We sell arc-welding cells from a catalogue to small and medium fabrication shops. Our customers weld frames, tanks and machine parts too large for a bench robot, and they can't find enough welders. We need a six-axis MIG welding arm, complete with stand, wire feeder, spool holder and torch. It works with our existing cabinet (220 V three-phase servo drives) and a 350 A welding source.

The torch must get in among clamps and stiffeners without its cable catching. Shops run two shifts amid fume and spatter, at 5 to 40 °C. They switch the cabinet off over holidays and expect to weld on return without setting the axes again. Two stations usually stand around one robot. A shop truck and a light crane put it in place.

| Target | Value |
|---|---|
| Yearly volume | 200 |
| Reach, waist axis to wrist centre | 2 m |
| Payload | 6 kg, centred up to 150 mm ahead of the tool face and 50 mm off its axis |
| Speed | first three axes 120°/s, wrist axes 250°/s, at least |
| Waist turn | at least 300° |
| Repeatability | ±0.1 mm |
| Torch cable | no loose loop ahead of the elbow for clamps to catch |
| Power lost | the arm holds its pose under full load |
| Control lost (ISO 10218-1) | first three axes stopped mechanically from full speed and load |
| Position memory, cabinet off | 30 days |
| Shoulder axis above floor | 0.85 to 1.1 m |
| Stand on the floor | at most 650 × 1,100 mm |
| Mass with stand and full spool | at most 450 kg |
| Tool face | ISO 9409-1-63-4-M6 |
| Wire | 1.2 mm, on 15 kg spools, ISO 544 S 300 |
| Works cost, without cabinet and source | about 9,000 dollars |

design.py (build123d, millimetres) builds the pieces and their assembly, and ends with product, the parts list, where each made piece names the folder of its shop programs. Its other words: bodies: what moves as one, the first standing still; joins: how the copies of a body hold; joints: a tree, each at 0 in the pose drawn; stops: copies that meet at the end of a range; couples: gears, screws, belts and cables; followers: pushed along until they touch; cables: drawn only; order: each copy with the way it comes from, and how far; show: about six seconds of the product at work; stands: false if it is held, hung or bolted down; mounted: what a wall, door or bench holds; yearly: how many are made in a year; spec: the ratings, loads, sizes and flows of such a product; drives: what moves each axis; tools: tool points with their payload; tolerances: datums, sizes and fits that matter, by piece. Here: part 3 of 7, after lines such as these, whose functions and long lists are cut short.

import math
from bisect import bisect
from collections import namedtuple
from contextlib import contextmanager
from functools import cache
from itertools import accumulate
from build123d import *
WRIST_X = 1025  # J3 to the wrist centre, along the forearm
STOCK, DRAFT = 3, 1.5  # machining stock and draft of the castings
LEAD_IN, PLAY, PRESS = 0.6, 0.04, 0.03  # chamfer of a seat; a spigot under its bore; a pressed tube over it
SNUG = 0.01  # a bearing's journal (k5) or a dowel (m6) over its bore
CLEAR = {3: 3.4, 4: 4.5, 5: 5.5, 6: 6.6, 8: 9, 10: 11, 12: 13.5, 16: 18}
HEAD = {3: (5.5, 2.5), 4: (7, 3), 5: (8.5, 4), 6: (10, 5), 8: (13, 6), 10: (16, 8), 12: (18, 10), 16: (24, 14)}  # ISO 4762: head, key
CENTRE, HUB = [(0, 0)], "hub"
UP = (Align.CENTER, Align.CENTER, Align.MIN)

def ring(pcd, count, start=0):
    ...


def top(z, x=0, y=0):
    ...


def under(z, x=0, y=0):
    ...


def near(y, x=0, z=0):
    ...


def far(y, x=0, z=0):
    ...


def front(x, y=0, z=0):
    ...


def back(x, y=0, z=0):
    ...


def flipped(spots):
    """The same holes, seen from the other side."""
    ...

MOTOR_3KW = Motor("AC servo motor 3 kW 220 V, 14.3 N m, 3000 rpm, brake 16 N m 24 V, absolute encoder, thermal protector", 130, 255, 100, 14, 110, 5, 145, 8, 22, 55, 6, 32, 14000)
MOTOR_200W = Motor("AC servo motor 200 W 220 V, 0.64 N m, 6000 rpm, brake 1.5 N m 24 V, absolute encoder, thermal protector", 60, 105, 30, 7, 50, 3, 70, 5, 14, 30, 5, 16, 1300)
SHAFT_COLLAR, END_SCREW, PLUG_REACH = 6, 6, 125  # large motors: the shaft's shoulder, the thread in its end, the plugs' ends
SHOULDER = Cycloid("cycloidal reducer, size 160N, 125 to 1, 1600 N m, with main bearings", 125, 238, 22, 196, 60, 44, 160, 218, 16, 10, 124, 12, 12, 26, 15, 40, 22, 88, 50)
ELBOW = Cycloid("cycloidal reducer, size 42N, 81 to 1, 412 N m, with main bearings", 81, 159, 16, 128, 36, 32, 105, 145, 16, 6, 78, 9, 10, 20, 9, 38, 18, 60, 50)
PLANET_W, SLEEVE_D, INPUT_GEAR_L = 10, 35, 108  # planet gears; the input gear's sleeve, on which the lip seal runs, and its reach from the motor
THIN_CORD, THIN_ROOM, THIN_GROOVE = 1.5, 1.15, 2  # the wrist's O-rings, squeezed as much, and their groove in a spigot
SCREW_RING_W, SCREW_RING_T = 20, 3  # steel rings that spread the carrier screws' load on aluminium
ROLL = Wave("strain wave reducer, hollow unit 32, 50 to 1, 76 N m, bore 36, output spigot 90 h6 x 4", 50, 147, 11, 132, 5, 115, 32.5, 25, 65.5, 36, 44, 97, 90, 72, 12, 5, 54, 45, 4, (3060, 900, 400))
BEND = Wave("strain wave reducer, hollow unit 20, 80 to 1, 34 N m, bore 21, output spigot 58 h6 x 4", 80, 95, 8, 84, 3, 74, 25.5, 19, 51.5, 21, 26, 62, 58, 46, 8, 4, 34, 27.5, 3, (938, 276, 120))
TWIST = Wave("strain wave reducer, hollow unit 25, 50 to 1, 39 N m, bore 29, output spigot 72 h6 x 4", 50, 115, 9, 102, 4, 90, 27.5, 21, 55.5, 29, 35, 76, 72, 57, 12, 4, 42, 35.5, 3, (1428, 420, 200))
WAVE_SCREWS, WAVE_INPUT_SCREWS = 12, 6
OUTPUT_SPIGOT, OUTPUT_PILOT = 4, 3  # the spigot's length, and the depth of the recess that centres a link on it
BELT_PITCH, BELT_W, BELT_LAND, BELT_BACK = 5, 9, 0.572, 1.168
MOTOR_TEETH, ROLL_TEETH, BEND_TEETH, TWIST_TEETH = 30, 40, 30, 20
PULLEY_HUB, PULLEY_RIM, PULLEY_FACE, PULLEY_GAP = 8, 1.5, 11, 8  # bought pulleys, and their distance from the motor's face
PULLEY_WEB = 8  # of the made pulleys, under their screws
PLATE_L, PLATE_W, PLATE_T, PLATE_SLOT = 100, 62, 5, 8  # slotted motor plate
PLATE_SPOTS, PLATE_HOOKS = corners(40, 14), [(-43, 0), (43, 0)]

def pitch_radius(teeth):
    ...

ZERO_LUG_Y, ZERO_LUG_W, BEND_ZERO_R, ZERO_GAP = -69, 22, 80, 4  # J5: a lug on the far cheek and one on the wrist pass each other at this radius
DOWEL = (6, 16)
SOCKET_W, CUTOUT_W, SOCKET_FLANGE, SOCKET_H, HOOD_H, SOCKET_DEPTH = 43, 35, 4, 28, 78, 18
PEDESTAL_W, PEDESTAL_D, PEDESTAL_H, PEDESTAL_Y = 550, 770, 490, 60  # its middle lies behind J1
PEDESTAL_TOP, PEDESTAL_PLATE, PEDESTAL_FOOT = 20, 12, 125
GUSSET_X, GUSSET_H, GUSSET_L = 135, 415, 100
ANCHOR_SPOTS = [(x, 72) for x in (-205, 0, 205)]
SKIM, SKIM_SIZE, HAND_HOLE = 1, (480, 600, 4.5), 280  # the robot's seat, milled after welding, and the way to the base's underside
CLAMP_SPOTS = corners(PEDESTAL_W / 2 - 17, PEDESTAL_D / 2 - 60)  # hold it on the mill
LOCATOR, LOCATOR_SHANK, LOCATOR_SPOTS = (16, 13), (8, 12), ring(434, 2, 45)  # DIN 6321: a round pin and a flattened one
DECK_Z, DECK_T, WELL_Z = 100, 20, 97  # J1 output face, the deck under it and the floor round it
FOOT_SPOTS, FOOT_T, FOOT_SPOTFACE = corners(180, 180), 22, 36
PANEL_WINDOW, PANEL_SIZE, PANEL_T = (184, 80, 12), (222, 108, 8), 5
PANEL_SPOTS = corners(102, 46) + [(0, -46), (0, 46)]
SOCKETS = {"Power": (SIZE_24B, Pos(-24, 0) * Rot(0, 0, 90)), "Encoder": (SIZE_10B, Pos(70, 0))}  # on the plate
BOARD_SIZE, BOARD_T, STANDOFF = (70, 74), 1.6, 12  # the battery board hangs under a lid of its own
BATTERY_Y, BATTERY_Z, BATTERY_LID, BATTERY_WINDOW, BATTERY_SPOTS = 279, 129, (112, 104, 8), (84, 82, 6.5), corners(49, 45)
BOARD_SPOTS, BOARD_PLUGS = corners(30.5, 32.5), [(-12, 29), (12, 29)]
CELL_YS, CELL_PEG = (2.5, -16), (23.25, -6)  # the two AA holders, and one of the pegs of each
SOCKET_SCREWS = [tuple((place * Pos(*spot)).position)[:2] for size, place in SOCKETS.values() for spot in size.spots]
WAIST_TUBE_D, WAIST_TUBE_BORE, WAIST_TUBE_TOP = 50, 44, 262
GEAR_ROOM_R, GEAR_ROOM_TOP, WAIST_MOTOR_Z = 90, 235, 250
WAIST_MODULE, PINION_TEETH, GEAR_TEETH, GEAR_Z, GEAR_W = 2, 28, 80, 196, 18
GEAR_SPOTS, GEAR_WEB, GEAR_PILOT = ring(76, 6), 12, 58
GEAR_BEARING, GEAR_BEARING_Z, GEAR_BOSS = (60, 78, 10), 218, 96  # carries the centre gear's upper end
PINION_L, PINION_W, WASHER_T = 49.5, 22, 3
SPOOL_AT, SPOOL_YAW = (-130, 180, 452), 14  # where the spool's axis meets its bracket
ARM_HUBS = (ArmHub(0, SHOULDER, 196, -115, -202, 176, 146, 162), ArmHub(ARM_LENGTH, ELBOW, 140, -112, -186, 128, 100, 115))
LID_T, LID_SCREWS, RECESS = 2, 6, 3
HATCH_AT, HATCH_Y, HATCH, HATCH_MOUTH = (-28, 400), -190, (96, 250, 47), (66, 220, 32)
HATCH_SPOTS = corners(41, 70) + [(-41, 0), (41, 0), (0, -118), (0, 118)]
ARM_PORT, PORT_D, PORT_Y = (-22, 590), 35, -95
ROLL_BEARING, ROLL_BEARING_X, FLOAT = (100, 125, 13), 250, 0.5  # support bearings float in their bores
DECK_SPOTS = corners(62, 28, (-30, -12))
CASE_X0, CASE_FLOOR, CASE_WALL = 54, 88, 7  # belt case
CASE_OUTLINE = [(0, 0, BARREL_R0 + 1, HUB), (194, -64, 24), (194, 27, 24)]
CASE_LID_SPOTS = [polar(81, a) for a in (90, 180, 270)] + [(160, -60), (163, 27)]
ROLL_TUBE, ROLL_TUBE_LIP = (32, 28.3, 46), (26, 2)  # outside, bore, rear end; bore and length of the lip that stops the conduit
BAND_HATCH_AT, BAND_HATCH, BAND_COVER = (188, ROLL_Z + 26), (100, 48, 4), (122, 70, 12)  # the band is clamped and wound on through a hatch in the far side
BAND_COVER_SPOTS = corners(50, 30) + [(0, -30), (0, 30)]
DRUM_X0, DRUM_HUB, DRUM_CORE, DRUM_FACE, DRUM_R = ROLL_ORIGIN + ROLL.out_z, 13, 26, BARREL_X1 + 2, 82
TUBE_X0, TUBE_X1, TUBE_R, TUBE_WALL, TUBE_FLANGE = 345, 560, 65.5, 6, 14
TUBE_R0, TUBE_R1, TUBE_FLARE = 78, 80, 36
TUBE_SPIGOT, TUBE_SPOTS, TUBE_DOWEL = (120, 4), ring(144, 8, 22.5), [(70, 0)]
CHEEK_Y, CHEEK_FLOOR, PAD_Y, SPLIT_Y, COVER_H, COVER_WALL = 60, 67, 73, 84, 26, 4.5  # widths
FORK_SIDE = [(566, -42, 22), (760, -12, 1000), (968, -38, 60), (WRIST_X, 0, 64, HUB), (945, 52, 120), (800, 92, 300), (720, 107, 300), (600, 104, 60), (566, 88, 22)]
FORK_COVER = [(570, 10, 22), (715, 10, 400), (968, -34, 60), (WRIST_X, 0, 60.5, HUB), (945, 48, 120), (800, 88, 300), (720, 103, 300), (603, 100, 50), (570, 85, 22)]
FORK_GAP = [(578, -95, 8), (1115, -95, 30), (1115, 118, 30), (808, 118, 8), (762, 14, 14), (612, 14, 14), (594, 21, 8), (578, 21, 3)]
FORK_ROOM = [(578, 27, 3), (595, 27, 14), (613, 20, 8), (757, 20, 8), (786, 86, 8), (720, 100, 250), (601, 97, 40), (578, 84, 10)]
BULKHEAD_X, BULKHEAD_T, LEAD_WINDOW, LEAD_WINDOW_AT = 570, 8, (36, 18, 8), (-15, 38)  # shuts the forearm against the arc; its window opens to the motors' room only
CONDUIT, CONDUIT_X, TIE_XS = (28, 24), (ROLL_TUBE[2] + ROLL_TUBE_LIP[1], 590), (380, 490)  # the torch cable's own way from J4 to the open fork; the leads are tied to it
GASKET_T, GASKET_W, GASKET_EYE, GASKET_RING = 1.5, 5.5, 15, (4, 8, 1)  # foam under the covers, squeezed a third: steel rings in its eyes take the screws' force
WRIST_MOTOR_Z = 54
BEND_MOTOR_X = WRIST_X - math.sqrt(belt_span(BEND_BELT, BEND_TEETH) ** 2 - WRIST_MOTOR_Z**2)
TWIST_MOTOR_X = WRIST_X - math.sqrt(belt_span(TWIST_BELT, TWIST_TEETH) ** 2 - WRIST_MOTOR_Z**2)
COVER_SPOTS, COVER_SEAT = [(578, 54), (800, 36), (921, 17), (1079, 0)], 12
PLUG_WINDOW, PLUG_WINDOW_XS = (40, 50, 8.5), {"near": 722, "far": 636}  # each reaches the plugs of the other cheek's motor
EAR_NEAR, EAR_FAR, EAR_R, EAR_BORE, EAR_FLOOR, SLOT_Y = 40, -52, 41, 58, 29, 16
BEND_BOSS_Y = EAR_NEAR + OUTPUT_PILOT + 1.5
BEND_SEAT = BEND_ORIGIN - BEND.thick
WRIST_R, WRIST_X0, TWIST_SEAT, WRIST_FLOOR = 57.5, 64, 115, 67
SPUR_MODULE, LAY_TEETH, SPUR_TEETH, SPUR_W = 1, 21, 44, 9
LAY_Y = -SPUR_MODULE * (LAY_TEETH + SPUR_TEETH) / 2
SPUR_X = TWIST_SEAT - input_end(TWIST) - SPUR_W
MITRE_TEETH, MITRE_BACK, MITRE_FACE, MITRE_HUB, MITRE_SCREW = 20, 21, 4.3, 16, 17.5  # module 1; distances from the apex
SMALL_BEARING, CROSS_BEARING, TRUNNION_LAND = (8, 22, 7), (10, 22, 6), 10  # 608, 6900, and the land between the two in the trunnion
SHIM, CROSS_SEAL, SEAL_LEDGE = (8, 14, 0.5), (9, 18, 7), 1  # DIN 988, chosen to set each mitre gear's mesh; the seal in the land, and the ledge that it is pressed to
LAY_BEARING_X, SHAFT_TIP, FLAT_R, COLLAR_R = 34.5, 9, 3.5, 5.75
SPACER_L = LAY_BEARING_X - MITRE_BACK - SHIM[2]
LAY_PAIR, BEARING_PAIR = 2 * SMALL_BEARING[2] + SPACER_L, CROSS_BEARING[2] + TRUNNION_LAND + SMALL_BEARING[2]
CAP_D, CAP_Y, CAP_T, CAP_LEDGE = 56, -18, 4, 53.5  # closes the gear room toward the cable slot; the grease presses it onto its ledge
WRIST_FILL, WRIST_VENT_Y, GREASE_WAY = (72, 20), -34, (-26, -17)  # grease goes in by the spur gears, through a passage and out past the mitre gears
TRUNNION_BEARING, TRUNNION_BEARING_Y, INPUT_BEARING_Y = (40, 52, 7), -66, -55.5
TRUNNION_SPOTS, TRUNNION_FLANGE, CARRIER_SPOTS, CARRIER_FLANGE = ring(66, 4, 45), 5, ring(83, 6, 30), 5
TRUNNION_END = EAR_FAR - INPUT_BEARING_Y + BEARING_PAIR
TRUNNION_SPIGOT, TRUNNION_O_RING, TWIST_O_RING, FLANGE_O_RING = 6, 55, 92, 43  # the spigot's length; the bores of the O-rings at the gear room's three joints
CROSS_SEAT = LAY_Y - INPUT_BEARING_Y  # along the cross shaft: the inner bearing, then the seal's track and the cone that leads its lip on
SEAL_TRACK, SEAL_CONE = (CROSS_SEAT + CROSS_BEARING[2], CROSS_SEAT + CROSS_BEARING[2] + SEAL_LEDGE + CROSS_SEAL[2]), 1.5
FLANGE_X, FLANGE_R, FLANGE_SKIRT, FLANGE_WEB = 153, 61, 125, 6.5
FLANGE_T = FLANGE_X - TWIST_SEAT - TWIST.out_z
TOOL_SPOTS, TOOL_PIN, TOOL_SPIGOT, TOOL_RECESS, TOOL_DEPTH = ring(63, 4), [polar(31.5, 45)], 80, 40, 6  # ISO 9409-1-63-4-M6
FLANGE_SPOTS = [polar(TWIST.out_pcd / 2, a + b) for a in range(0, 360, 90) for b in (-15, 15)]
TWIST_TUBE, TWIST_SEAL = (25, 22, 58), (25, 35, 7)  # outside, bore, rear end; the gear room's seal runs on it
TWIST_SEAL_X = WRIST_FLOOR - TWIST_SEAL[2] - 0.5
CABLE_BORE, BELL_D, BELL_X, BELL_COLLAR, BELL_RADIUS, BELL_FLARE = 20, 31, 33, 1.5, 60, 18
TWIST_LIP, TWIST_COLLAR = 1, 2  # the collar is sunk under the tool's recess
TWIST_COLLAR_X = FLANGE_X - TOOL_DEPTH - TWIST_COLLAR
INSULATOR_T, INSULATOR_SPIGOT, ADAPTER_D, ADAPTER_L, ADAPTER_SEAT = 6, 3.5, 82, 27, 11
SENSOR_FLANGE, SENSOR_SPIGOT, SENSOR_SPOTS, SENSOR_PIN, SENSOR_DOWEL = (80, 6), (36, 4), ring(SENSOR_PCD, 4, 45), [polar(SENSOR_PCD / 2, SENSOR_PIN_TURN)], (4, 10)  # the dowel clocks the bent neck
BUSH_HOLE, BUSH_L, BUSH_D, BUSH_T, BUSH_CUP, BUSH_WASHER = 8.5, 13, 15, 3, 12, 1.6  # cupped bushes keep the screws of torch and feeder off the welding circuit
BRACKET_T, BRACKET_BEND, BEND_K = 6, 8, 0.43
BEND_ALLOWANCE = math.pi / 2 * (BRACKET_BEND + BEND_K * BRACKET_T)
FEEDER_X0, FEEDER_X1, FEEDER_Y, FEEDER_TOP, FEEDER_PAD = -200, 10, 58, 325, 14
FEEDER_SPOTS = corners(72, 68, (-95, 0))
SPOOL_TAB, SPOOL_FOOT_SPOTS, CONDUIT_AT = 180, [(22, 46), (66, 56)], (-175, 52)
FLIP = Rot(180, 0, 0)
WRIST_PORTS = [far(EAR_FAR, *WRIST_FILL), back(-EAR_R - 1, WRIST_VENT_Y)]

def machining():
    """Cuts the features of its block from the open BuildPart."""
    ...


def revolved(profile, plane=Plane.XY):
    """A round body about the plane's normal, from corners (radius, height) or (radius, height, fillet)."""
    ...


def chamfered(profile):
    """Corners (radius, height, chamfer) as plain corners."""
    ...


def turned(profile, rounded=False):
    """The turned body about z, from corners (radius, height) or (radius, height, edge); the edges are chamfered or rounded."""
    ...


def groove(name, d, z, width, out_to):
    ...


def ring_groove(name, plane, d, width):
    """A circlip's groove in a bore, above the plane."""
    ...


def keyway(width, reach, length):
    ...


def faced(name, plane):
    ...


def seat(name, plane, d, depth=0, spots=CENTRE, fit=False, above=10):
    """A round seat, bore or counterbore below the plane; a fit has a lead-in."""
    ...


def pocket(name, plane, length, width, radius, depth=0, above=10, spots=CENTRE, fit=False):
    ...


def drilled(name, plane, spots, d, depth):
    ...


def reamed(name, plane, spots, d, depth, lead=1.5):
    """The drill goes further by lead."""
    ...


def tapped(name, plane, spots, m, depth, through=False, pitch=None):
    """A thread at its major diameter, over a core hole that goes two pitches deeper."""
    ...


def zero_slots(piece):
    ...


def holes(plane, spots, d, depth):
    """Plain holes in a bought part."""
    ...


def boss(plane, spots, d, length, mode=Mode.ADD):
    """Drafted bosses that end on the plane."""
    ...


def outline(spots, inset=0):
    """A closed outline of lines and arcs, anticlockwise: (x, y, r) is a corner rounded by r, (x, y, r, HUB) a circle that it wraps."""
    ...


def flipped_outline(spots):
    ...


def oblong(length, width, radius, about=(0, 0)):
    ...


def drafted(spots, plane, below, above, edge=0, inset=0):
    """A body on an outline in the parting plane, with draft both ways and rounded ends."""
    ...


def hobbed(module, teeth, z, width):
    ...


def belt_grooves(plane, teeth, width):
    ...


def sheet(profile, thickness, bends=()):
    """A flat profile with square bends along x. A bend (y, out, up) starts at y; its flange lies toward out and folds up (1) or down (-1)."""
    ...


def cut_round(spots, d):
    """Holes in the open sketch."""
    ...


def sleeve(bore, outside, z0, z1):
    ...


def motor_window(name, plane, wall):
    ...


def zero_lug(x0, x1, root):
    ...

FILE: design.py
@cache
def fork_skin():
    rim, shoulder = SPLIT_Y + STOCK, CHEEK_Y + 3
    rows = [(-rim, FORK_COVER, 0), (-shoulder, FORK_SIDE, 1.7), (0, FORK_SIDE, 0), (shoulder, FORK_SIDE, 1.7), (rim, FORK_COVER, 0)]
    with BuildPart() as skin:
        loft([far(y) * outline(side, inset) for y, side, inset in rows], ruled=True)
        add(revolved([(0, TUBE_X1 - 12), (TUBE_R1 - 24, TUBE_X1 - 5.5), (TUBE_R1, TUBE_X1 - 2), (TUBE_R1, TUBE_X1 + 15, 3), (40, TUBE_X1 + 26), (0, TUBE_X1 + 26)], front(0)))
        add(zero_lug(WRIST_X + 56, WRIST_X + BEND_ZERO_R - ZERO_GAP / 2, 2 - CHEEK_Y))
        for side, motor_x in ((1, BEND_MOTOR_X), (-1, TWIST_MOTOR_X)):
            face, spots = (near, flipped) if side > 0 else (far, list)
            depth = rim + 1 - CHEEK_FLOOR
            add(drafted(FORK_COVER, far(side * (rim + 1)), depth * (side < 0), depth * (side > 0), 3, 5.5), mode=Mode.SUBTRACT)  # belt pocket
            with BuildPart(mode=Mode.PRIVATE) as pad:  # for the motor's plate, from wall to wall
                add(drafted(oblong(PLATE_L + PLATE_SLOT + 4, 2 * PLATE_W, 8), face(side * (CHEEK_FLOOR - 2), motor_x, WRIST_MOTOR_Z), 0, PAD_Y + STOCK - CHEEK_FLOOR + 2))
                add(Solid.extrude(far(side * rim) * outline(FORK_COVER, 3), (0, -side * rim, 0)), mode=Mode.INTERSECT)
            add(pad.part)
            boss(face(side * rim), spots(COVER_SPOTS), 12, depth + 2)
        boss(far(-PAD_Y - STOCK, WRIST_X), CENTRE, 112, 14)
        boss(far(BEND_SEAT + STOCK, WRIST_X), CENTRE, BEND.flange - 6, 16, Mode.SUBTRACT)
    return skin.part


@cache
def fork_cores():
    bore, through = PORT_D / 2 - STOCK, BULKHEAD_X + BULKHEAD_T + 4
    with BuildPart() as core:
        add(drafted(FORK_GAP, Plane.XZ, CHEEK_Y, CHEEK_Y))
        boss(far(BEND_BOSS_Y, WRIST_X), CENTRE, 114, 20, Mode.SUBTRACT)  # boss for the J5 unit
        add(drafted(FORK_ROOM, Plane.XZ, CHEEK_Y - 0.5, CHEEK_Y - 0.5, 3))
        add(revolved([(0, TUBE_X1 - 55), (54, TUBE_X1 - 40), (54, BULKHEAD_X, 3), (bore, BULKHEAD_X), (bore, through), (0, through)], front(0)))
        with BuildSketch(front(BULKHEAD_X - 4, *LEAD_WINDOW_AT)):
            RectangleRounded(*LEAD_WINDOW)
        extrude(amount=BULKHEAD_T + 8)
        boss(near(SPLIT_Y + 24, BEND_MOTOR_X, WRIST_MOTOR_Z), CENTRE, 40, 56)
        boss(far(-SPLIT_Y - 24, TWIST_MOTOR_X, WRIST_MOTOR_Z), CENTRE, 40, 56)
    return [core.part]


def make_fork():
    """The two pilots on J5 are bored in one pass."""
    with BuildPart() as fork, machining():
        add(fork_skin())
        add(fork_cores(), mode=Mode.SUBTRACT)
        faced("near rim", near(SPLIT_Y))
        motor_window("J5", near(PAD_Y, BEND_MOTOR_X, WRIST_MOTOR_Z), PAD_Y - CHEEK_Y + 1)
        seat("J5 reducer seat", near(BEND_SEAT, WRIST_X), BEND.flange + 2, above=40)
        seat("J5 reducer pilot", near(BEND_SEAT, WRIST_X), BEND.body, BEND_SEAT - BEND_BOSS_Y + 2, fit=True)
        tapped("J5 reducer screws", near(BEND_SEAT, WRIST_X), ring(BEND.pcd, WAVE_SCREWS), BEND.screw, BEND_SEAT - BEND_BOSS_Y, through=True)
        tapped("near cover screws", near(SPLIT_Y), flipped(COVER_SPOTS), 4, 11)
        pocket("window for the J6 plugs", near(CHEEK_FLOOR, PLUG_WINDOW_XS["near"], WRIST_MOTOR_Z), *PLUG_WINDOW, CHEEK_FLOOR - CHEEK_Y + 3, above=1)
        faced("far rim", far(-SPLIT_Y))
        motor_window("J6", far(-PAD_Y, TWIST_MOTOR_X, WRIST_MOTOR_Z), PAD_Y - CHEEK_Y + 1)
        seat("bearing carrier seat", far(-PAD_Y, WRIST_X), BEND.flange + 2, above=20)
        seat("bearing carrier pilot", far(-PAD_Y, WRIST_X), BEND.body, PAD_Y - CHEEK_Y + 2, fit=True)
        tapped("bearing carrier screws", far(-PAD_Y, WRIST_X), CARRIER_SPOTS, 4, PAD_Y - CHEEK_Y, through=True)
        tapped("far cover screws", far(-SPLIT_Y), COVER_SPOTS, 4, 11)
        pocket("window for the J5 plugs", far(-CHEEK_FLOOR, PLUG_WINDOW_XS["far"], WRIST_MOTOR_Z), *PLUG_WINDOW, CHEEK_FLOOR - CHEEK_Y + 3, above=1)
        zero_slots("Fork")
        faced("flange", back(TUBE_X1))
        seat("spigot bore", back(TUBE_X1), TUBE_SPIGOT[0], TUBE_SPIGOT[1] + 1, fit=True)
        seat("conduit's bush", back(BULKHEAD_X), PORT_D, BULKHEAD_T + 2, fit=True)
        tapped("forearm tube screws", back(TUBE_X1), TUBE_SPOTS, 6, 12.5)
        reamed("dowel", back(TUBE_X1), TUBE_DOWEL, DOWEL[0], DOWEL[1] / 2)
    return fork.part


def cover_outline(side):
    """z points away from the fork: side is 1 for the far cover and -1 for the near one."""
    return (FORK_COVER, COVER_SPOTS) if side > 0 else (flipped_outline(FORK_COVER), flipped(COVER_SPOTS))


@cache
def fork_cover_skin(side):
    return drafted(cover_outline(side)[0], top(-STOCK), 0, COVER_H + STOCK, 17)


@cache
def fork_cover_cores(side):
    shape, spots = cover_outline(side)
    with BuildPart() as core:
        add(drafted(shape, top(-STOCK), 20, COVER_H + STOCK - COVER_WALL, 13, COVER_WALL))
        boss(under(-STOCK), flipped(spots), 13, COVER_H + STOCK, Mode.SUBTRACT)  # posts for the screws
    return [core.part]


def fork_cover(side):
    spots = cover_outline(side)[1]
    with BuildPart() as cover, machining():
        add(fork_cover_skin(side))
        add(fork_cover_cores(side), mode=Mode.SUBTRACT)
        faced("rim", under(0))
        seat("screw heads", top(COVER_SEAT), 8, spots=spots, above=COVER_H)
        drilled("cover screws", top(COVER_SEAT), spots, CLEAR[4], COVER_SEAT + 1)
    return cover.part


def make_far_fork_cover():
    return fork_cover(1)


def make_near_fork_cover():
    return fork_cover(-1)


@cache
def wrist_body_skin():
    ears = [(0, 0, EAR_R + 1, HUB), (WRIST_X0 + 14, -36, 8), (WRIST_X0 + 14, 36, 8)]
    with BuildPart() as skin:
        add(drafted(ears, Plane.XZ, EAR_NEAR + OUTPUT_PILOT + STOCK, -EAR_FAR + STOCK, 3))
        add(zero_lug(BEND_ZERO_R + ZERO_GAP / 2, TWIST_SEAT + STOCK, 0))
        add(revolved([(0, WRIST_X0 - 6), (WRIST_R - 12, WRIST_X0 - 1, 10), (WRIST_R, WRIST_X0 + 12, 14), (WRIST_R, TWIST_SEAT + 2), (WRIST_R - 20, TWIST_SEAT + 5), (0, TWIST_SEAT + 6)], front(0)))
    return skin.part


@cache
def wrist_body_cores():
    with BuildPart() as core:
        add(drafted([(-75, -70, 20), (36, -70, 6), (52, 0, 30), (36, 70, 6), (-75, 70, 20)], Plane.XZ, SLOT_Y, SLOT_Y, 4))  # the torch cable's slot
        add(revolved([(0, 40), (13, 40), (13, WRIST_FLOOR + STOCK), (TWIST.body / 2 - STOCK, WRIST_FLOOR + STOCK), (TWIST.body / 2 - STOCK, TWIST_SEAT + 35), (0, TWIST_SEAT + 47)], front(0)))
        boss(far(EAR_FAR - 22), CENTRE, EAR_BORE - 10, 62)
        boss(near(EAR_FLOOR - STOCK), CENTRE, EAR_BORE - 8, 14)
    return [core.part]


def make_wrist_body():
    """The bore for the J5 shaft's end is bored with the output's pilot, and the trunnion's pilot is centred on it."""
    face, ear, cap_mouth = front(TWIST_SEAT), near(EAR_NEAR + OUTPUT_PILOT), CAP_Y - CAP_T - 1.5
    with BuildPart() as wrist, machining():
        add(wrist_body_skin())
        add(wrist_body_cores(), mode=Mode.SUBTRACT)
        faced("J6 reducer seat", face)
        seat("J6 reducer O-ring", face, TWIST_O_RING + 2 * THIN_CORD, THIN_ROOM, above=1)
        seat("J6 reducer pilot", face.offset(-THIN_ROOM), TWIST.body, TWIST_SEAT - THIN_ROOM - WRIST_FLOOR, fit=True)
        tapped("J6 reducer screws", face, ring(TWIST.pcd, WAVE_SCREWS, 15), TWIST.screw, 10)
        seat("bell mouth", front(WRIST_FLOOR), BELL_D, WRIST_FLOOR - BELL_X + 1)
        seat("seal of the gear room", front(WRIST_FLOOR), TWIST_SEAL[1], WRIST_FLOOR - TWIST_SEAL_X + BELL_COLLAR, fit=True)
        seat("lay shaft bearings", front(WRIST_FLOOR, LAY_Y), SMALL_BEARING[1], WRIST_FLOOR - LAY_BEARING_X, fit=True)
        ring_groove("circlip groove", front(LAY_BEARING_X + LAY_PAIR, LAY_Y), 23, 1.1)  # DIN 472 22 x 1
        seat("way for the lay shaft", front(LAY_BEARING_X, LAY_Y), 18, 14.5)
        seat("near ear", ear, 124, above=20)
        seat("J5 output pilot", ear, BEND.spigot, OUTPUT_PILOT, fit=True)
        seat("J5 shaft end", near(EAR_NEAR), BEND.shaft + 4, 16, fit=True)
        drilled("J5 output screws", near(EAR_NEAR), ring(BEND.out_pcd, BEND.out_n, 22.5), CLEAR[BEND.out_m], EAR_NEAR - EAR_FLOOR + 4)
        pocket("trunnion face", far(EAR_FAR, BEND_ZERO_R - 66), 132, 100, 12)
        seat("trunnion pilot", far(EAR_FAR), EAR_BORE, cap_mouth - EAR_FAR, fit=True)
        seat("sealing cap", far(cap_mouth), CAP_D, CAP_Y - cap_mouth, fit=True)
        seat("ledge of the cap", far(CAP_Y), CAP_LEDGE, -SLOT_Y - CAP_Y + 1, above=1)
        seat("seat of the output screws", far(EAR_FLOOR), CAP_LEDGE, above=16)
        tapped("trunnion screws", far(EAR_FAR), TRUNNION_SPOTS, 4, 9)
        drilled("grease passage", front(WRIST_FLOOR), [GREASE_WAY], 6, WRIST_FLOOR - 18)
        for port in WRIST_PORTS:
            tapped("grease plug", port, CENTRE, 8, 17, through=True, pitch=1)
        zero_slots("Wrist body")
    return wrist.part

# ================================================================ plates
def make_pedestal_top():
    robot, through = top(PEDESTAL_TOP - SKIM, 0, -PEDESTAL_Y), PEDESTAL_TOP - SKIM
    with BuildPart() as plate, machining():
        with BuildSketch(mode=Mode.PRIVATE) as flat:
            RectangleRounded(PEDESTAL_W, PEDESTAL_D, 4)
            cut_round([(0, -PEDESTAL_Y)], HAND_HOLE)
        sheet(flat.sketch, PEDESTAL_TOP)
        drilled("fixture holes", top(PEDESTAL_TOP), CLAMP_SPOTS, CLEAR[8], PEDESTAL_TOP + 1)
        pocket("robot's seat", top(PEDESTAL_TOP), *SKIM_SIZE, SKIM)
        reamed("locating pins", robot, LOCATOR_SPOTS, LOCATOR_SHANK[0], LOCATOR_SHANK[1] + 2, 0.3)
        tapped("foot bolts", robot, FOOT_SPOTS, 16, through, through=True)
    return plate.part


def make_pedestal_wall():
    with BuildPart() as wall:
        with BuildSketch(mode=Mode.PRIVATE) as flat:
            Rectangle(PEDESTAL_W, PEDESTAL_H - PEDESTAL_TOP - PEDESTAL_PLATE, align=(Align.CENTER, Align.MIN))
        sheet(flat.sketch, PEDESTAL_PLATE)
    return wall.part


def make_pedestal_foot():
    with BuildPart() as foot:
        with BuildSketch(mode=Mode.PRIVATE) as flat:
            RectangleRounded(PEDESTAL_W, PEDESTAL_FOOT, 4, align=(Align.CENTER, Align.MIN))
            cut_round(ANCHOR_SPOTS, CLEAR[16])
        sheet(flat.sketch, PEDESTAL_PLATE)
    return foot.part


def make_pedestal_gusset():
    toe, snipe = 10, 14  # the corner is cut away for the wall's weld
    with BuildPart() as gusset:
        with BuildSketch(mode=Mode.PRIVATE) as flat:
            Polygon((snipe, 0), (GUSSET_L, 0), (GUSSET_L, toe), (toe, GUSSET_H), (0, GUSSET_H), (0, snipe), align=None)
        sheet(flat.sketch, PEDESTAL_PLATE)
    return gusset.part


def make_connector_plate():
    with BuildPart() as plate, machining():
        with BuildSketch(mode=Mode.PRIVATE) as flat:
            RectangleRounded(*PANEL_SIZE)
            cut_round(PANEL_SPOTS, CLEAR[5])
            for size, place in SOCKETS.values():
                with Locations(place):
                    RectangleRounded(CUTOUT_W, size.cutout, 2, mode=Mode.SUBTRACT)
        sheet(flat.sketch, PANEL_T)
        tapped("socket screws", top(PANEL_T), SOCKET_SCREWS, 4, PANEL_T, through=True)
    return plate.part


def make_battery_lid():
    with BuildPart() as lid:
        with BuildSketch(mode=Mode.PRIVATE) as flat:
            RectangleRounded(*BATTERY_LID)
            cut_round(BATTERY_SPOTS, CLEAR[4])
            cut_round(BOARD_SPOTS, CLEAR[3])
        sheet(flat.sketch, LID_T)
    return lid.part


def make_battery_board():
    with BuildPart() as board:
        with BuildSketch():
            Rectangle(*BOARD_SIZE)
            cut_round(BOARD_SPOTS, 3.2)
            cut_round([(side * CELL_PEG[0], y + side * CELL_PEG[1]) for y in CELL_YS for side in (-1, 1)], 2.64)
        extrude(amount=BOARD_T)
    return board.part


def make_pinion_washer():
    with BuildPart() as washer:
        with BuildSketch(mode=Mode.PRIVATE) as flat:
            Circle(15)
            cut_round(CENTRE, CLEAR[END_SCREW])
        sheet(flat.sketch, WASHER_T)
    return washer.part


def screw_ring(unit):
    with BuildPart() as plate:
        with BuildSketch(mode=Mode.PRIVATE) as flat:
            Circle((unit.out_pcd + SCREW_RING_W) / 2)
            cut_round(CENTRE, unit.out_pcd - SCREW_RING_W)
            cut_round(ring(unit.out_pcd, unit.out_n), CLEAR[unit.out_m])
        sheet(flat.sketch, SCREW_RING_T)
    return plate.part


def make_shoulder_ring():
    return screw_ring(SHOULDER)


def make_elbow_ring():
    return screw_ring(ELBOW)


def hub_lid(hub):
    """One of two halves, which close round the harness."""
    with BuildPart() as lid:
        with BuildSketch(mode=Mode.PRIVATE) as flat:
            Circle(hub.lid_d / 2)
            cut_round(CENTRE, PORT_D)
            cut_round(ring(hub.lid_pcd, LID_SCREWS, 30), CLEAR[4])
            split(bisect_by=near(0.25))
        sheet(flat.sketch, LID_T)
    return lid.part


def make_shoulder_lid():
    return hub_lid(ARM_HUBS[0])


def make_elbow_lid():
    return hub_lid(ARM_HUBS[1])


def plain_cover(size, spots):
    with BuildPart() as cover:
        with BuildSketch(mode=Mode.PRIVATE) as flat:
            RectangleRounded(*size)
            cut_round(spots, CLEAR[4])
        sheet(flat.sketch, LID_T)
    return cover.part


def make_hatch_cover():
    return plain_cover(HATCH, HATCH_SPOTS)


def make_band_cover():
    return plain_cover(BAND_COVER, BAND_COVER_SPOTS)


def make_fork_gasket():
    """Closed-cell foam. A bridge carries each of the two eyes that stand free of the rim."""
    with BuildPart() as gasket:
        with BuildSketch(mode=Mode.PRIVATE) as flat:
            add(outline(FORK_COVER))
            add(outline(FORK_COVER, GASKET_W), mode=Mode.SUBTRACT)
            with Locations(*COVER_SPOTS[1:-1]):
                Rectangle(GASKET_W, 200)
            with Locations(*COVER_SPOTS):
                Circle(GASKET_EYE / 2)
            add(outline(FORK_COVER), mode=Mode.INTERSECT)
            cut_round(COVER_SPOTS, GASKET_RING[1])
        sheet(flat.sketch, GASKET_T)
    return gasket.part


def make_belt_cover():
    with BuildPart() as cover:
        with BuildSketch(mode=Mode.PRIVATE) as flat:
            add(outline(flipped_outline(CASE_OUTLINE), 1))
            cut_round(CENTRE, ROLL_TUBE[0] + 3)
            cut_round(flipped(CASE_LID_SPOTS), CLEAR[4])
        sheet(flat.sketch, LID_T)
    return cover.part


def make_motor_plate():
    with BuildPart() as plate, machining():
        with BuildSketch(mode=Mode.PRIVATE) as flat:
            RectangleRounded(PLATE_L, PLATE_W, 7)
            cut_round(CENTRE, MOTOR_200W.pilot + 0.2)
            with Locations(*PLATE_SPOTS):  # the belt is tightened in these slots
                SlotCenterToCenter(PLATE_SLOT, CLEAR[5], mode=Mode.SUBTRACT)
            cut_round(PLATE_HOOKS, 5)  # a spring balance pulls here while the screws are tightened
        sheet(flat.sketch, PLATE_T)
        tapped("motor screws", top(PLATE_T), ring(MOTOR_200W.pcd, 4, 45), MOTOR_200W.screw, PLATE_T, through=True)
    return plate.part


def make_feeder_bracket():
    side, bend_y, nose, (tab_x0, tab_x1) = FEEDER_Y + 22, FEEDER_Y + 30, CASE_X0 - 6, (-160, -90)
    tab_y = bend_y + BEND_ALLOWANCE + 36
    with BuildPart() as bracket, machining():
        with BuildSketch(mode=Mode.PRIVATE) as flat:
            add(outline([(FEEDER_X0 - 8, -side, 8), (nose, -side, 20), (nose, side, 20), (tab_x1, side, 3), (tab_x1, tab_y, 8), (tab_x0, tab_y, 8), (tab_x0, side, 3), (FEEDER_X0 - 8, side, 8)]))
            cut_round(DECK_SPOTS, CLEAR[8])
        sheet(flat.sketch, BRACKET_T, [(bend_y, 1, -1)])
        tapped("feeder screws", top(BRACKET_T), FEEDER_SPOTS, 6, BRACKET_T, through=True)
    return bracket.part


def make_spool_bracket():
    """About the spool's axis; y points down."""
    foot_y, tab_y = SPOOL_AT[2] - WAIST_MOTOR_Z - BRACKET_BEND - BRACKET_T, BRACKET_BEND + BRACKET_T - SPOOL_TAB
    foot_0 = foot_y + BEND_ALLOWANCE - BRACKET_BEND
    foot_end, tab_end = foot_0 + 72, tab_y - BEND_ALLOWANCE - 80
    with BuildPart() as bracket, machining():
        with BuildSketch(mode=Mode.PRIVATE) as flat:
            add(outline([(-200, tab_end, 8), (-90, tab_end, 8), (-90, tab_y + 22, 20), (86, -10, 60), (86, foot_end, 8), (0, foot_end, 8), (0, foot_y - 40, 40), (-200, tab_y + 50, 30)]))
            cut_round([(x, foot_0 + y) for x, y in SPOOL_FOOT_SPOTS], CLEAR[10])
            cut_round(CENTRE, CLEAR[12])
        sheet(flat.sketch, BRACKET_T, [(foot_y, 1, -1), (tab_y, -1, 1)])
        tapped("conduit coupling", far(-SPOOL_TAB), [CONDUIT_AT], 12, BRACKET_T, through=True)
    return bracket.part


# ================================================================ turned pieces
def make_waist_tube():
    """z = 0 under the base's deck; the lip seal runs near its top."""
    r, bore, length = WAIST_TUBE_D / 2, WAIST_TUBE_BORE / 2, WAIST_TUBE_TOP - DECK_Z + DECK_T
    with BuildPart() as tube:
        turned([(bore, -3, 1), (r + 5, -3, 0.5), (r + 5, 0), (r + PRESS, 0), (r + PRESS, DECK_T - 2), (r - 0.05, DECK_T), (r - 0.05, length, 1), (bore, length, 1)])
    return tube.part


def make_centre_gear():
    tip, pilot, bore = WAIST_MODULE * (GEAR_TEETH + 2) / 2, (GEAR_PILOT - PLAY) / 2, WAIST_TUBE_D / 2 + 1.5
    journal, shoulder, hub = (GEAR_BEARING[0] + SNUG) / 2, GEAR_BEARING_Z - GEAR_Z, GEAR_BEARING[0] / 2 + 2
    end = shoulder + GEAR_BEARING[2]
    with BuildPart() as gear, machining():
        turned([(bore, -4), (pilot, -4, LEAD_IN), (pilot, 0), (tip, 0, 0.5), (tip, GEAR_W, 0.5), (hub, GEAR_W), (hub, shoulder), (journal, shoulder), (journal, end, LEAD_IN), (bore, end, 0.5)])
        seat("screw heads", top(GEAR_W), 10.5, GEAR_W - GEAR_WEB, GEAR_SPOTS)
        drilled("sleeve screws", top(GEAR_WEB), GEAR_SPOTS, CLEAR[6], GEAR_WEB + 1)
        hobbed(WAIST_MODULE, GEAR_TEETH, 0, GEAR_W)
    return gear.part


def make_waist_pinion():
    tip, bore = WAIST_MODULE * (PINION_TEETH + 2) / 2, MOTOR_3KW.shaft / 2
    with BuildPart() as pinion, machining():
        turned([(bore, 0, 0.5), (tip, 0, 1), (tip, PINION_W, 0.5), (bore + 8, PINION_W), (bore + 8, PINION_L, 0.5), (bore, PINION_L, LEAD_IN)])
        keyway(MOTOR_3KW.key, bore + 2.8, PINION_L)  # DIN 6885
        hobbed(WAIST_MODULE, PINION_TEETH, 0, PINION_W)
    return pinion.part


def hollow_pulley(unit, teeth, bore):
    """Sits on a strain wave unit's input end, centred in its bore."""
    tip, spigot, spots = pitch_radius(teeth) - BELT_LAND, (unit.bore - PLAY) / 2, ring(unit.in_pcd, WAVE_INPUT_SCREWS)
    with BuildPart() as pulley, machining():
        turned([(bore / 2, -2.5), (spigot, -2.5, 0.4), (spigot, 0), (tip, 0, 0.3), (tip, PULLEY_FACE, 0.3), (bore / 2, PULLEY_FACE)])
        seat("screw heads", top(PULLEY_FACE), HEAD[unit.in_m][0] + 0.5, PULLEY_FACE - PULLEY_WEB, spots)
        drilled("input screws", top(PULLEY_WEB), spots, CLEAR[unit.in_m], PULLEY_WEB + 1)
        belt_grooves(under(0), teeth, PULLEY_FACE)
    return pulley.part


def make_roll_pulley():
    return hollow_pulley(ROLL, ROLL_TEETH, ROLL_TUBE[0] + 1.5)


def make_bend_pulley():
    """Solid, so that it shuts the unit's bore against fume."""
    return hollow_pulley(BEND, BEND_TEETH, 0)


def make_roll_tube():
    """Pressed into the drum's hub up to its collar; z along the forearm."""
    r, bore, end, collar = ROLL_TUBE[0] / 2, ROLL_TUBE[1] / 2, ROLL_TUBE[2], DRUM_X0 + DRUM_HUB
    lip, stop = ROLL_TUBE_LIP[0] / 2, CONDUIT_X[0]
    with BuildPart() as tube:
        turned([(lip, end, 0.5), (r - 0.4, end, 0.3), (r - 0.4, DRUM_X0 + 1), (r + PRESS, DRUM_X0 + 2), (r + PRESS, collar), (r + 3, collar), (r + 3, collar + 3, 0.5), (bore, collar + 3, 1), (bore, stop), (lip, stop)])
    return tube.part


def make_trunnion():
    """z = 0 on the wrist body's far ear; it carries the cross shaft's two bearings, and the seal between them."""
    spigot, journal, bore, seal = EAR_BORE / 2, (TRUNNION_BEARING[0] + SNUG) / 2, SMALL_BEARING[1] / 2, CROSS_SEAL[1] / 2
    rim, shoulder, land, tip, end = BEND.body / 2 - 0.5, EAR_FAR - TRUNNION_BEARING_Y, EAR_FAR - INPUT_BEARING_Y + CROSS_BEARING[2], -TRUNNION_SPIGOT, TRUNNION_END
    with BuildPart() as trunnion, machining():
        turned([(bore, tip, LEAD_IN), (spigot, tip, LEAD_IN), (spigot, 0), (rim, 0), (rim, TRUNNION_FLANGE, 0.3), (journal + 1.75, TRUNNION_FLANGE), (journal + 1.75, shoulder), (journal, shoulder),
                (journal, end, LEAD_IN), (bore, end, 0.4), (bore, land + TRUNNION_LAND), (seal, land + TRUNNION_LAND, 0.4), (seal, land + SEAL_LEDGE), (seal - 1, land + SEAL_LEDGE), (seal - 1, land), (bore, land)])
        groove("O-ring groove", EAR_BORE - 2 * THIN_ROOM, (tip - THIN_GROOVE) / 2, THIN_GROOVE, EAR_BORE + 1)
        drilled("trunnion screws", top(TRUNNION_FLANGE), TRUNNION_SPOTS, CLEAR[4], TRUNNION_FLANGE + 1)
    return trunnion.part


def make_bearing_carrier():
    spigot, bore = (BEND.body - PLAY) / 2, TRUNNION_BEARING[1] / 2
    with BuildPart() as carrier, machining():
        turned([(bore, -11, LEAD_IN), (spigot, -11, LEAD_IN), (spigot, 0), (46, 0), (46, CARRIER_FLANGE, 0.5), (bore - 1.75, CARRIER_FLANGE, 0.5), (bore - 1.75, FLOAT), (bore, FLOAT)])
        drilled("carrier screws", top(CARRIER_FLANGE), CARRIER_SPOTS, CLEAR[4], CARRIER_FLANGE + 1)
    return carrier.part


def screw_flat(z):
    pocket("flat for a set screw", Plane((-FLAT_R, 0, z), (0, 0, 1), (-1, 0, 0)), 6, 14, 2.5, above=1)


def make_cross_shaft():
    """z from the mitre gears' apex, along J5. The seal's lip passes clear over flat and groove, and rides up a cone onto its hardened track."""
    r, journal, track, collar, (start, stop) = SMALL_BEARING[0] / 2, CROSS_BEARING[0] / 2, CROSS_SEAL[0] / 2, MITRE_BACK + SHIM[2], SEAL_TRACK
    hub = LAY_Y + PAD_Y + PULLEY_GAP
    end = hub + PULLEY_HUB + PULLEY_FACE + 2 * PULLEY_RIM
    with BuildPart() as shaft, machining():
        turned([(0, SHAFT_TIP), (r, SHAFT_TIP, 0.4), (r, collar), (journal + 1.5, collar), (journal + 1.5, CROSS_SEAT), (journal, CROSS_SEAT), (journal, start - 0.5), (track, start), (track, stop),
                (r, stop + SEAL_CONE), (r, end, 0.5), (0, end)])
        groove("circlip groove", 7.6, CROSS_SEAT + BEARING_PAIR, 0.9, 10)  # DIN 471 8 x 0.8
        screw_flat(MITRE_SCREW)
        screw_flat(hub + PULLEY_HUB / 2)
    return shaft.part


def make_lay_shaft():
    """z from the mitre gears' apex, along J6; the pinion is cut on it."""
    r, tip, collar = SMALL_BEARING[0] / 2, SPUR_MODULE * (LAY_TEETH + 2) / 2, LAY_BEARING_X + LAY_PAIR
    z0, z1 = SPUR_X - 2, SPUR_X + SPUR_W - 0.5
    with BuildPart() as shaft, machining():
        turned([(0, SHAFT_TIP), (r, SHAFT_TIP, 0.4), (r, collar), (COLLAR_R, collar), (COLLAR_R, z0), (tip, z0, 0.3), (tip, z1, 0.5), (0, z1)])
        screw_flat(MITRE_SCREW)
        hobbed(SPUR_MODULE, LAY_TEETH, z0, z1 - z0)
    return shaft.part


def plain_bush(bore, outside, length):
    with BuildPart() as bush:
        turned([(bore / 2, 0, 0.3), (outside / 2, 0, 0.3), (outside / 2, length, 0.3), (bore / 2, length, 0.3)])
    return bush.part


def make_bearing_spacer():
    return plain_bush(SMALL_BEARING[1] - 4, SMALL_BEARING[1] - 0.1, SPACER_L)


def make_shaft_spacer():
    return plain_bush(SMALL_BEARING[0] + 0.1, 2 * COLLAR_R, SPACER_L)


def make_feeder_insulator():
    return plain_bush(BUSH_HOLE, 20, FEEDER_PAD)


def make_insulating_bush():
    """z = 0 under its collar; the cup stands round the screw's head."""
    bore, r, cup, rim = 3.1, BUSH_HOLE / 2 - 0.05, 6.2, BUSH_T + BUSH_CUP
    with BuildPart() as bush:
        turned([(bore, -BUSH_L), (r, -BUSH_L, 0.3), (r, 0), (BUSH_D / 2, 0), (BUSH_D / 2, rim, 0.3), (cup, rim, 0.3), (cup, BUSH_T), (bore, BUSH_T)])
    return bush.part


def make_twist_gear():
    tip, spigot, bore = SPUR_MODULE * (SPUR_TEETH + 2) / 2, (TWIST.bore - PLAY) / 2, TWIST_TUBE[0] / 2 + 0.75
    with BuildPart() as gear, machining():
        turned([(bore, -2.5), (spigot, -2.5, 0.4), (spigot, 0), (tip, 0, 0.3), (tip, SPUR_W, 0.5), (bore, SPUR_W, 0.3)])
        drilled("input screws", top(SPUR_W), ring(TWIST.in_pcd, WAVE_INPUT_SCREWS), CLEAR[TWIST.in_m], SPUR_W + 1)
        hobbed(SPUR_MODULE, SPUR_TEETH, 0, SPUR_W)
    return gear.part


def make_tool_flange():
    """z = 0 on the J6 unit's output; the skirt covers the unit's screws."""
    rim, skirt, bore, pilot = FLANGE_R, FLANGE_SKIRT - FLANGE_X + FLANGE_T, TWIST_TUBE[0] / 2, TWIST.spigot / 2
    floor, relief, seal = FLANGE_T - TOOL_DEPTH, TWIST.shaft / 2 + 1, FLANGE_O_RING / 2 + THIN_CORD
    with BuildPart() as flange, machining():
        turned([(bore, 1.5), (relief, 1.5), (relief, THIN_ROOM), (seal, THIN_ROOM), (seal, 0), (pilot, 0), (pilot, -OUTPUT_PILOT, LEAD_IN),
                (rim - 5, -OUTPUT_PILOT), (rim - 5, skirt, 0.5), (rim, skirt, 1), (rim, floor, 2.5),
                (TOOL_SPIGOT / 2, floor), (TOOL_SPIGOT / 2, FLANGE_T, LEAD_IN), (TOOL_RECESS / 2, FLANGE_T, 0.5), (TOOL_RECESS / 2, floor), (bore + 3.5, floor), (bore + 3.5, floor - TWIST_COLLAR), (bore, floor - TWIST_COLLAR, 0.4)])
        seat("screw heads", top(FLANGE_T), 7.5, FLANGE_T - FLANGE_WEB, FLANGE_SPOTS)
        drilled("J6 output screws", top(FLANGE_WEB), FLANGE_SPOTS, CLEAR[TWIST.out_m], FLANGE_WEB + 1)
        tapped("tool screws, ISO 9409-1", top(FLANGE_T), TOOL_SPOTS, 6, 12)
        reamed("tool pin, ISO 9409-1", top(FLANGE_T), TOOL_PIN, 6, 7)
        zero_slots("Tool flange")
    return flange.part


def make_twist_tube():
    """Pressed into the tool flange up to its collar; z along J6. A lip, lower than the liner's wall, stops the liner."""
    r, bore, end, collar = TWIST_TUBE[0] / 2, TWIST_TUBE[1] / 2, TWIST_TUBE[2], TWIST_COLLAR_X
    with BuildPart() as tube:
        turned([(bore, end + TWIST_LIP), (bore - 0.5, end + TWIST_LIP), (bore - 0.5, end, 0.3), (r - 0.05, end, 0.8), (r - 0.05, collar - 10), (r + PRESS, collar - 8), (r + PRESS, collar), (r + 3, collar), (r + 3, collar + TWIST_COLLAR, 0.4), (bore, collar + TWIST_COLLAR, 0.6)])
    return tube.part


def make_bell_mouth():
    """z along J6; the end of the twist tube turns in a recess behind its throat."""
    throat, r, rim, recess = CABLE_BORE / 2, BELL_D / 2 - 0.05, TWIST_SEAL[1] / 2 - 0.1, TWIST_TUBE[0] / 2 + 0.5
    floor, collar = TWIST_TUBE[2] - 1, TWIST_SEAL_X - BELL_COLLAR
    knee = (BELL_X + floor) / 2
    mouth = throat + (knee - BELL_X) * math.tan(math.radians(BELL_FLARE))
    with BuildPart() as bell:
        turned([(mouth, BELL_X, 1.5), (r, BELL_X), (r, collar), (rim, collar), (rim, TWIST_SEAL_X), (recess, TWIST_SEAL_X), (recess, floor), (throat + 0.5, floor), (throat, floor - 0.5), (throat, knee, BELL_RADIUS)], rounded=True)
    return bell.part


def make_torch_insulator():
    """Its spigot shuts the twist tube's liner in."""
    spigot, bore = TOOL_RECESS / 2 - PLAY, CABLE_BORE / 2
    with BuildPart() as disc, machining():
        turned([(bore, -INSULATOR_SPIGOT), (spigot, -INSULATOR_SPIGOT, LEAD_IN), (spigot, 0), (ADAPTER_D / 2, 0), (ADAPTER_D / 2, INSULATOR_T), (spigot, INSULATOR_T), (spigot, INSULATOR_T + 3, LEAD_IN), (bore, INSULATOR_T + 3)])
        drilled("tool screws", top(INSULATOR_T), TOOL_SPOTS, BUSH_HOLE, INSULATOR_T + 1)
        drilled("tool pin", top(INSULATOR_T), TOOL_PIN, 6.2, INSULATOR_T + 1)
    return disc.part


def make_torch_adapter():
    r, bore, pilot, floor = ADAPTER_D / 2, TWIST_TUBE[0] / 2, SENSOR_SPIGOT[0] / 2, ADAPTER_L - SENSOR_SPIGOT[1] - 1
    with BuildPart() as adapter, machining():
        turned([(bore, 4, 0.5), (TOOL_RECESS / 2, 4), (TOOL_RECESS / 2, 0, LEAD_IN), (r, 0, 0.5), (r, ADAPTER_L, 0.5), (pilot, ADAPTER_L, LEAD_IN), (pilot, floor), (bore, floor, 0.5)])
        seat("cups of the bushes", top(ADAPTER_L), BUSH_D + 0.5, ADAPTER_L - ADAPTER_SEAT, TOOL_SPOTS)
        drilled("insulating bushes", top(ADAPTER_SEAT), TOOL_SPOTS, BUSH_HOLE, ADAPTER_SEAT + 1)
        tapped("sensor screws", top(ADAPTER_L), SENSOR_SPOTS, 5, 12)
        reamed("sensor dowel", top(ADAPTER_L), SENSOR_PIN, SENSOR_DOWEL[0], SENSOR_DOWEL[1] / 2)
        reamed("tool pin", under(0), flipped(TOOL_PIN), 6, 8)
    return adapter.part


# ================================================================ bought units
def motor_stations(motor):
    """Heights of the stator, the rear shield, the brake and the encoder's cap above the flange's face."""
    stator = 2 * motor.flange + 2
    shield = stator + motor.stack + motor.flange + 2
    return stator, shield, shield + motor.flange, motor.length - 2.5 * motor.flange


def motor_plugs(motor):
    """Where the power and the encoder lead leave their plugs, in the motor's frame, and which way."""
    if motor.frame > 60:
        return [((PLUG_REACH, 0, motor.length - z), (1, 0, 0)) for z in (85, 18)]
    return [((-12, y, motor.length + 7), (-1, 0, 0)) for y in (-10, 10)]


@cache
def motor_case(motor):
    _, shield, brake, cap = motor_stations(motor)
    half, room, cap_half = motor.frame / 2, 0.43 * motor.frame, 0.44 * motor.frame
    with BuildPart() as case:
        with BuildSketch():
            Rectangle(motor.frame, motor.frame)
            Circle(0.645 * motor.frame + motor.screw / 8, mode=Mode.INTERSECT)
            cut_round(ring(motor.pcd, 4, 45), CLEAR[motor.screw])
        extrude(amount=motor.flange)
        for z0, z1, size in ((motor.flange, shield - 1, half), (shield - 1, shield, half - 1), (shield, cap, half), (cap, motor.length, cap_half)):
            with BuildSketch(top(z0)):
                RegularPolygon(size, 8, major_radius=False, rotation=22.5)
            extrude(amount=z1 - z0)
        chamfer(case.faces().sort_by(Axis.Z)[-1].edges(), motor.flange / 4)
        add(revolved([(0, -motor.pilot_h), ((motor.pilot - PLAY) / 2, -motor.pilot_h, LEAD_IN), ((motor.pilot - PLAY) / 2, 0), (0, 0)]))
        journal = motor.shaft / 2 + 3.1
        add(revolved([(0, -motor.pilot_h), (journal, -motor.pilot_h), (journal, motor.flange), (room, motor.flange), (room, shield), (journal, shield), (journal, brake), (room, brake), (room, cap - 3),
                      (0.3 * motor.frame, cap - 3), (0.3 * motor.frame, motor.length - 3), (0, motor.length - 3)]), mode=Mode.SUBTRACT)
        holes(top(motor.length), ring(0.72 * motor.frame, 4, 45), 0.06 * motor.frame, 2)  # sunk screws of the cap
    return case.part


@cache
def motor_stator(motor):
    z0 = motor_stations(motor)[0]
    z1, bore, outside, head = z0 + motor.stack, 0.27 * motor.frame, 0.43 * motor.frame, 0.8 * motor.flange
    return revolved([(bore, z0), (bore + 2, z0), (bore + 2, z0 - head, 2), (outside - 2, z0 - head, 2), (outside - 2, z0), (outside, z0),
                     (outside, z1), (outside - 2, z1), (outside - 2, z1 + head, 2), (bore + 2, z1 + head, 2), (bore + 2, z1), (bore, z1)])


def key_place(motor):
    """The key's seat, from the motor's face with z along the shaft."""
    return Plane((motor.shaft / 2 - motor.key / 2 - 0.5, 0, motor.shaft_l - 4 - motor.key_l / 2), (0, 0, 1), (1, 0, 0)).location


@cache
def motor_rotor(motor):
    z0, r, core, end = motor_stations(motor)[0], motor.shaft / 2, 0.27 * motor.frame - 0.5, motor.length - motor.flange
    with BuildPart() as rotor:
        add(revolved(chamfered([(0, -motor.shaft_l), (r - 0.005, -motor.shaft_l, LEAD_IN), (r - 0.005, -SHAFT_COLLAR), (r + 3, -SHAFT_COLLAR), (r + 3, z0), (core, z0), (core, z0 + motor.stack),
                                (r + 3, z0 + motor.stack), (r + 3, end - 2 * motor.flange), (4, end - 2 * motor.flange), (4, end), (0, end)])))
        with BuildSketch(Plane(FLIP * key_place(motor))):
            SlotOverall(motor.key_l, motor.key)
        extrude(amount=motor.key, mode=Mode.SUBTRACT)
        if motor.frame > 60:
            holes(under(-motor.shaft_l), CENTRE, END_SCREW, 16)
    return rotor.part


@cache
def motor_brake(motor):
    z, r, bore, t = motor_stations(motor)[2], 0.4 * motor.frame, motor.shaft / 2 + 3.5, motor.flange
    return revolved([(bore, z), (r, z), (r, z + 1.8 * t), (r - 4, z + 1.8 * t), (r - 4, z + 2.2 * t), (r, z + 2.2 * t), (r, z + 2.7 * t), (bore, z + 2.7 * t)])


@cache
def motor_encoder(motor):
    return sleeve(8.6, 0.56 * motor.frame, motor.length - 2 * motor.flange, motor.length - 3)


@cache
def motor_connectors(motor):
    with BuildPart() as plugs:
        for ((x, y, z), _), r, root in zip(motor_plugs(motor), (17, 12), (0.5 * motor.frame, 0.44 * motor.frame)):
            if motor.frame > 60:  # screw-locked round plugs on the side
                add(revolved([(0, root), (r - 3, root), (r - 3, 80), (r, 80, 1), (r, 96, 1), (r - 4, 96), (r - 4, 112), (r - 5, x), (0, x)], front(0, y, z)))
            else:  # latched angle plugs on the cap
                with Locations((0, y, z)):
                    Box(-2 * x, 15, 2 * (z - motor.length))
    return plugs.part


def cycloid_stations(unit):
    """Heights of the planets, the first disc and the holding flange; the radius of the case's bore."""
    planets = unit.web - unit.below + 1
    discs = planets + PLANET_W + 1
    return planets, discs, discs + 2 * unit.disc + 2, unit.pilot / 2 - 8


@cache
def cycloid_case(unit):
    pilot, flange, bore, low = (unit.pilot - PLAY) / 2, unit.flange / 2, cycloid_stations(unit)[3], 8 - unit.below
    with BuildPart() as case:
        add(revolved(chamfered([(bore, low), (pilot, low, 1), (pilot, -unit.thick), (flange, -unit.thick, 1), (flange, 0, 1), (pilot, 0), (pilot, 5), (pilot - 2.4, 5), (pilot - 2.4, 9), (pilot, 9),
                                (pilot, unit.above, 1), (bore, unit.above)])))
        holes(top(0), ring(unit.case_pcd, unit.case_n), CLEAR[unit.case_m], unit.thick)
    return case.part


def cycloid_o_ring(unit):
    return revolved([((unit.pilot - PLAY) / 2 - 2.4, 5.3, 1.1), (unit.pilot / 2 + 0.3, 5.3, 1.1), (unit.pilot / 2 + 0.3, 8.7, 1.1), ((unit.pilot - PLAY) / 2 - 2.4, 8.7, 1.1)])


def cycloid_bearings(unit):
    """The opposed angular-contact main bearings."""
    planets, _, hold, bore = cycloid_stations(unit)
    with BuildPart() as pair:
        for z in (planets - 12, hold + 0.5):
            add(sleeve(2 * bore - 17.8, 2 * bore, z, z + 11))
    return pair.part


def crank_size(unit):
    return round(unit.pilot / 11)


@cache
def cycloid_carrier(unit):
    planets, _, hold, bore = cycloid_stations(unit)
    r, face = bore - 9, (unit.output - PLAY) / 2
    with BuildPart() as carrier:
        add(revolved(chamfered([(unit.bore / 2, -unit.below), (face, -unit.below, LEAD_IN), (face, 7 - unit.below), (r - 0.05, 7 - unit.below), (r - 0.05, planets - 1), (unit.bore / 2, planets - 1)])))
        add(sleeve(unit.bore, 2 * r - 0.1, hold, unit.above - 1))
        with Locations(top(planets - 1)), Locations(*ring(unit.crank_pcd + 8, 3, 60)):  # posts through the discs
            Cylinder(0.6 * crank_size(unit), hold - planets + 1, align=UP)
        holes(top(unit.above), ring(unit.crank_pcd, 3), crank_size(unit), unit.above - hold)
        holes(under(-unit.below), ring(unit.out_pcd, unit.out_n), unit.out_m, 1.5 * unit.out_m)
    return carrier.part

def cycloid_cranks(unit):
    """Three crankshafts, each with its planet gear."""
    planets, discs, _, _ = cycloid_stations(unit)
    r, planet = crank_size(unit) / 2, (unit.crank_pcd - unit.pinion) / 2 - 0.5
    with BuildPart() as cranks:
        with Locations(*ring(unit.crank_pcd, 3)):
            add(revolved([(0, planets), (planet, planets), (planet, discs - 1), (r, discs - 1), (r, unit.above - 1), (0, unit.above - 1)]))
    return cranks.part


def cycloid_discs(unit):
    _, discs, _, bore = cycloid_stations(unit)
    with BuildPart() as pair:
        for z, throw in ((discs, 1.3), (discs + unit.disc + 1, -1.3)):
            with BuildSketch(top(z)):
                with Locations((throw, 0)):
                    Circle(bore - 2)
                cut_round(CENTRE, unit.bore + 5)
                cut_round(ring(unit.crank_pcd, 3), crank_size(unit))
                cut_round(ring(unit.crank_pcd + 8, 3, 60), 1.2 * crank_size(unit) + 4)
            extrude(amount=unit.disc)
    return pair.part


def input_gear(unit):
    """The J2 or J3 reducer's input gear, from the motor's face with z along its shaft."""
    motor = MOTOR_3KW
    bore, floor = motor.shaft / 2, motor.shaft_l + 0.5
    with BuildPart() as gear:
        add(revolved(chamfered([(bore, SHAFT_COLLAR, 0.4), (SLEEVE_D / 2, SHAFT_COLLAR), (SLEEVE_D / 2, floor + 6, 2), (unit.pinion / 2, floor + 6), (unit.pinion / 2, INPUT_GEAR_L, 1),
                                (CLEAR[END_SCREW] / 2, INPUT_GEAR_L), (CLEAR[END_SCREW] / 2, floor), (bore, floor)])))
        with Locations((bore, 0, SHAFT_COLLAR)):
            Box(5.6, motor.key, floor - SHAFT_COLLAR, align=UP, mode=Mode.SUBTRACT)
    return gear.part
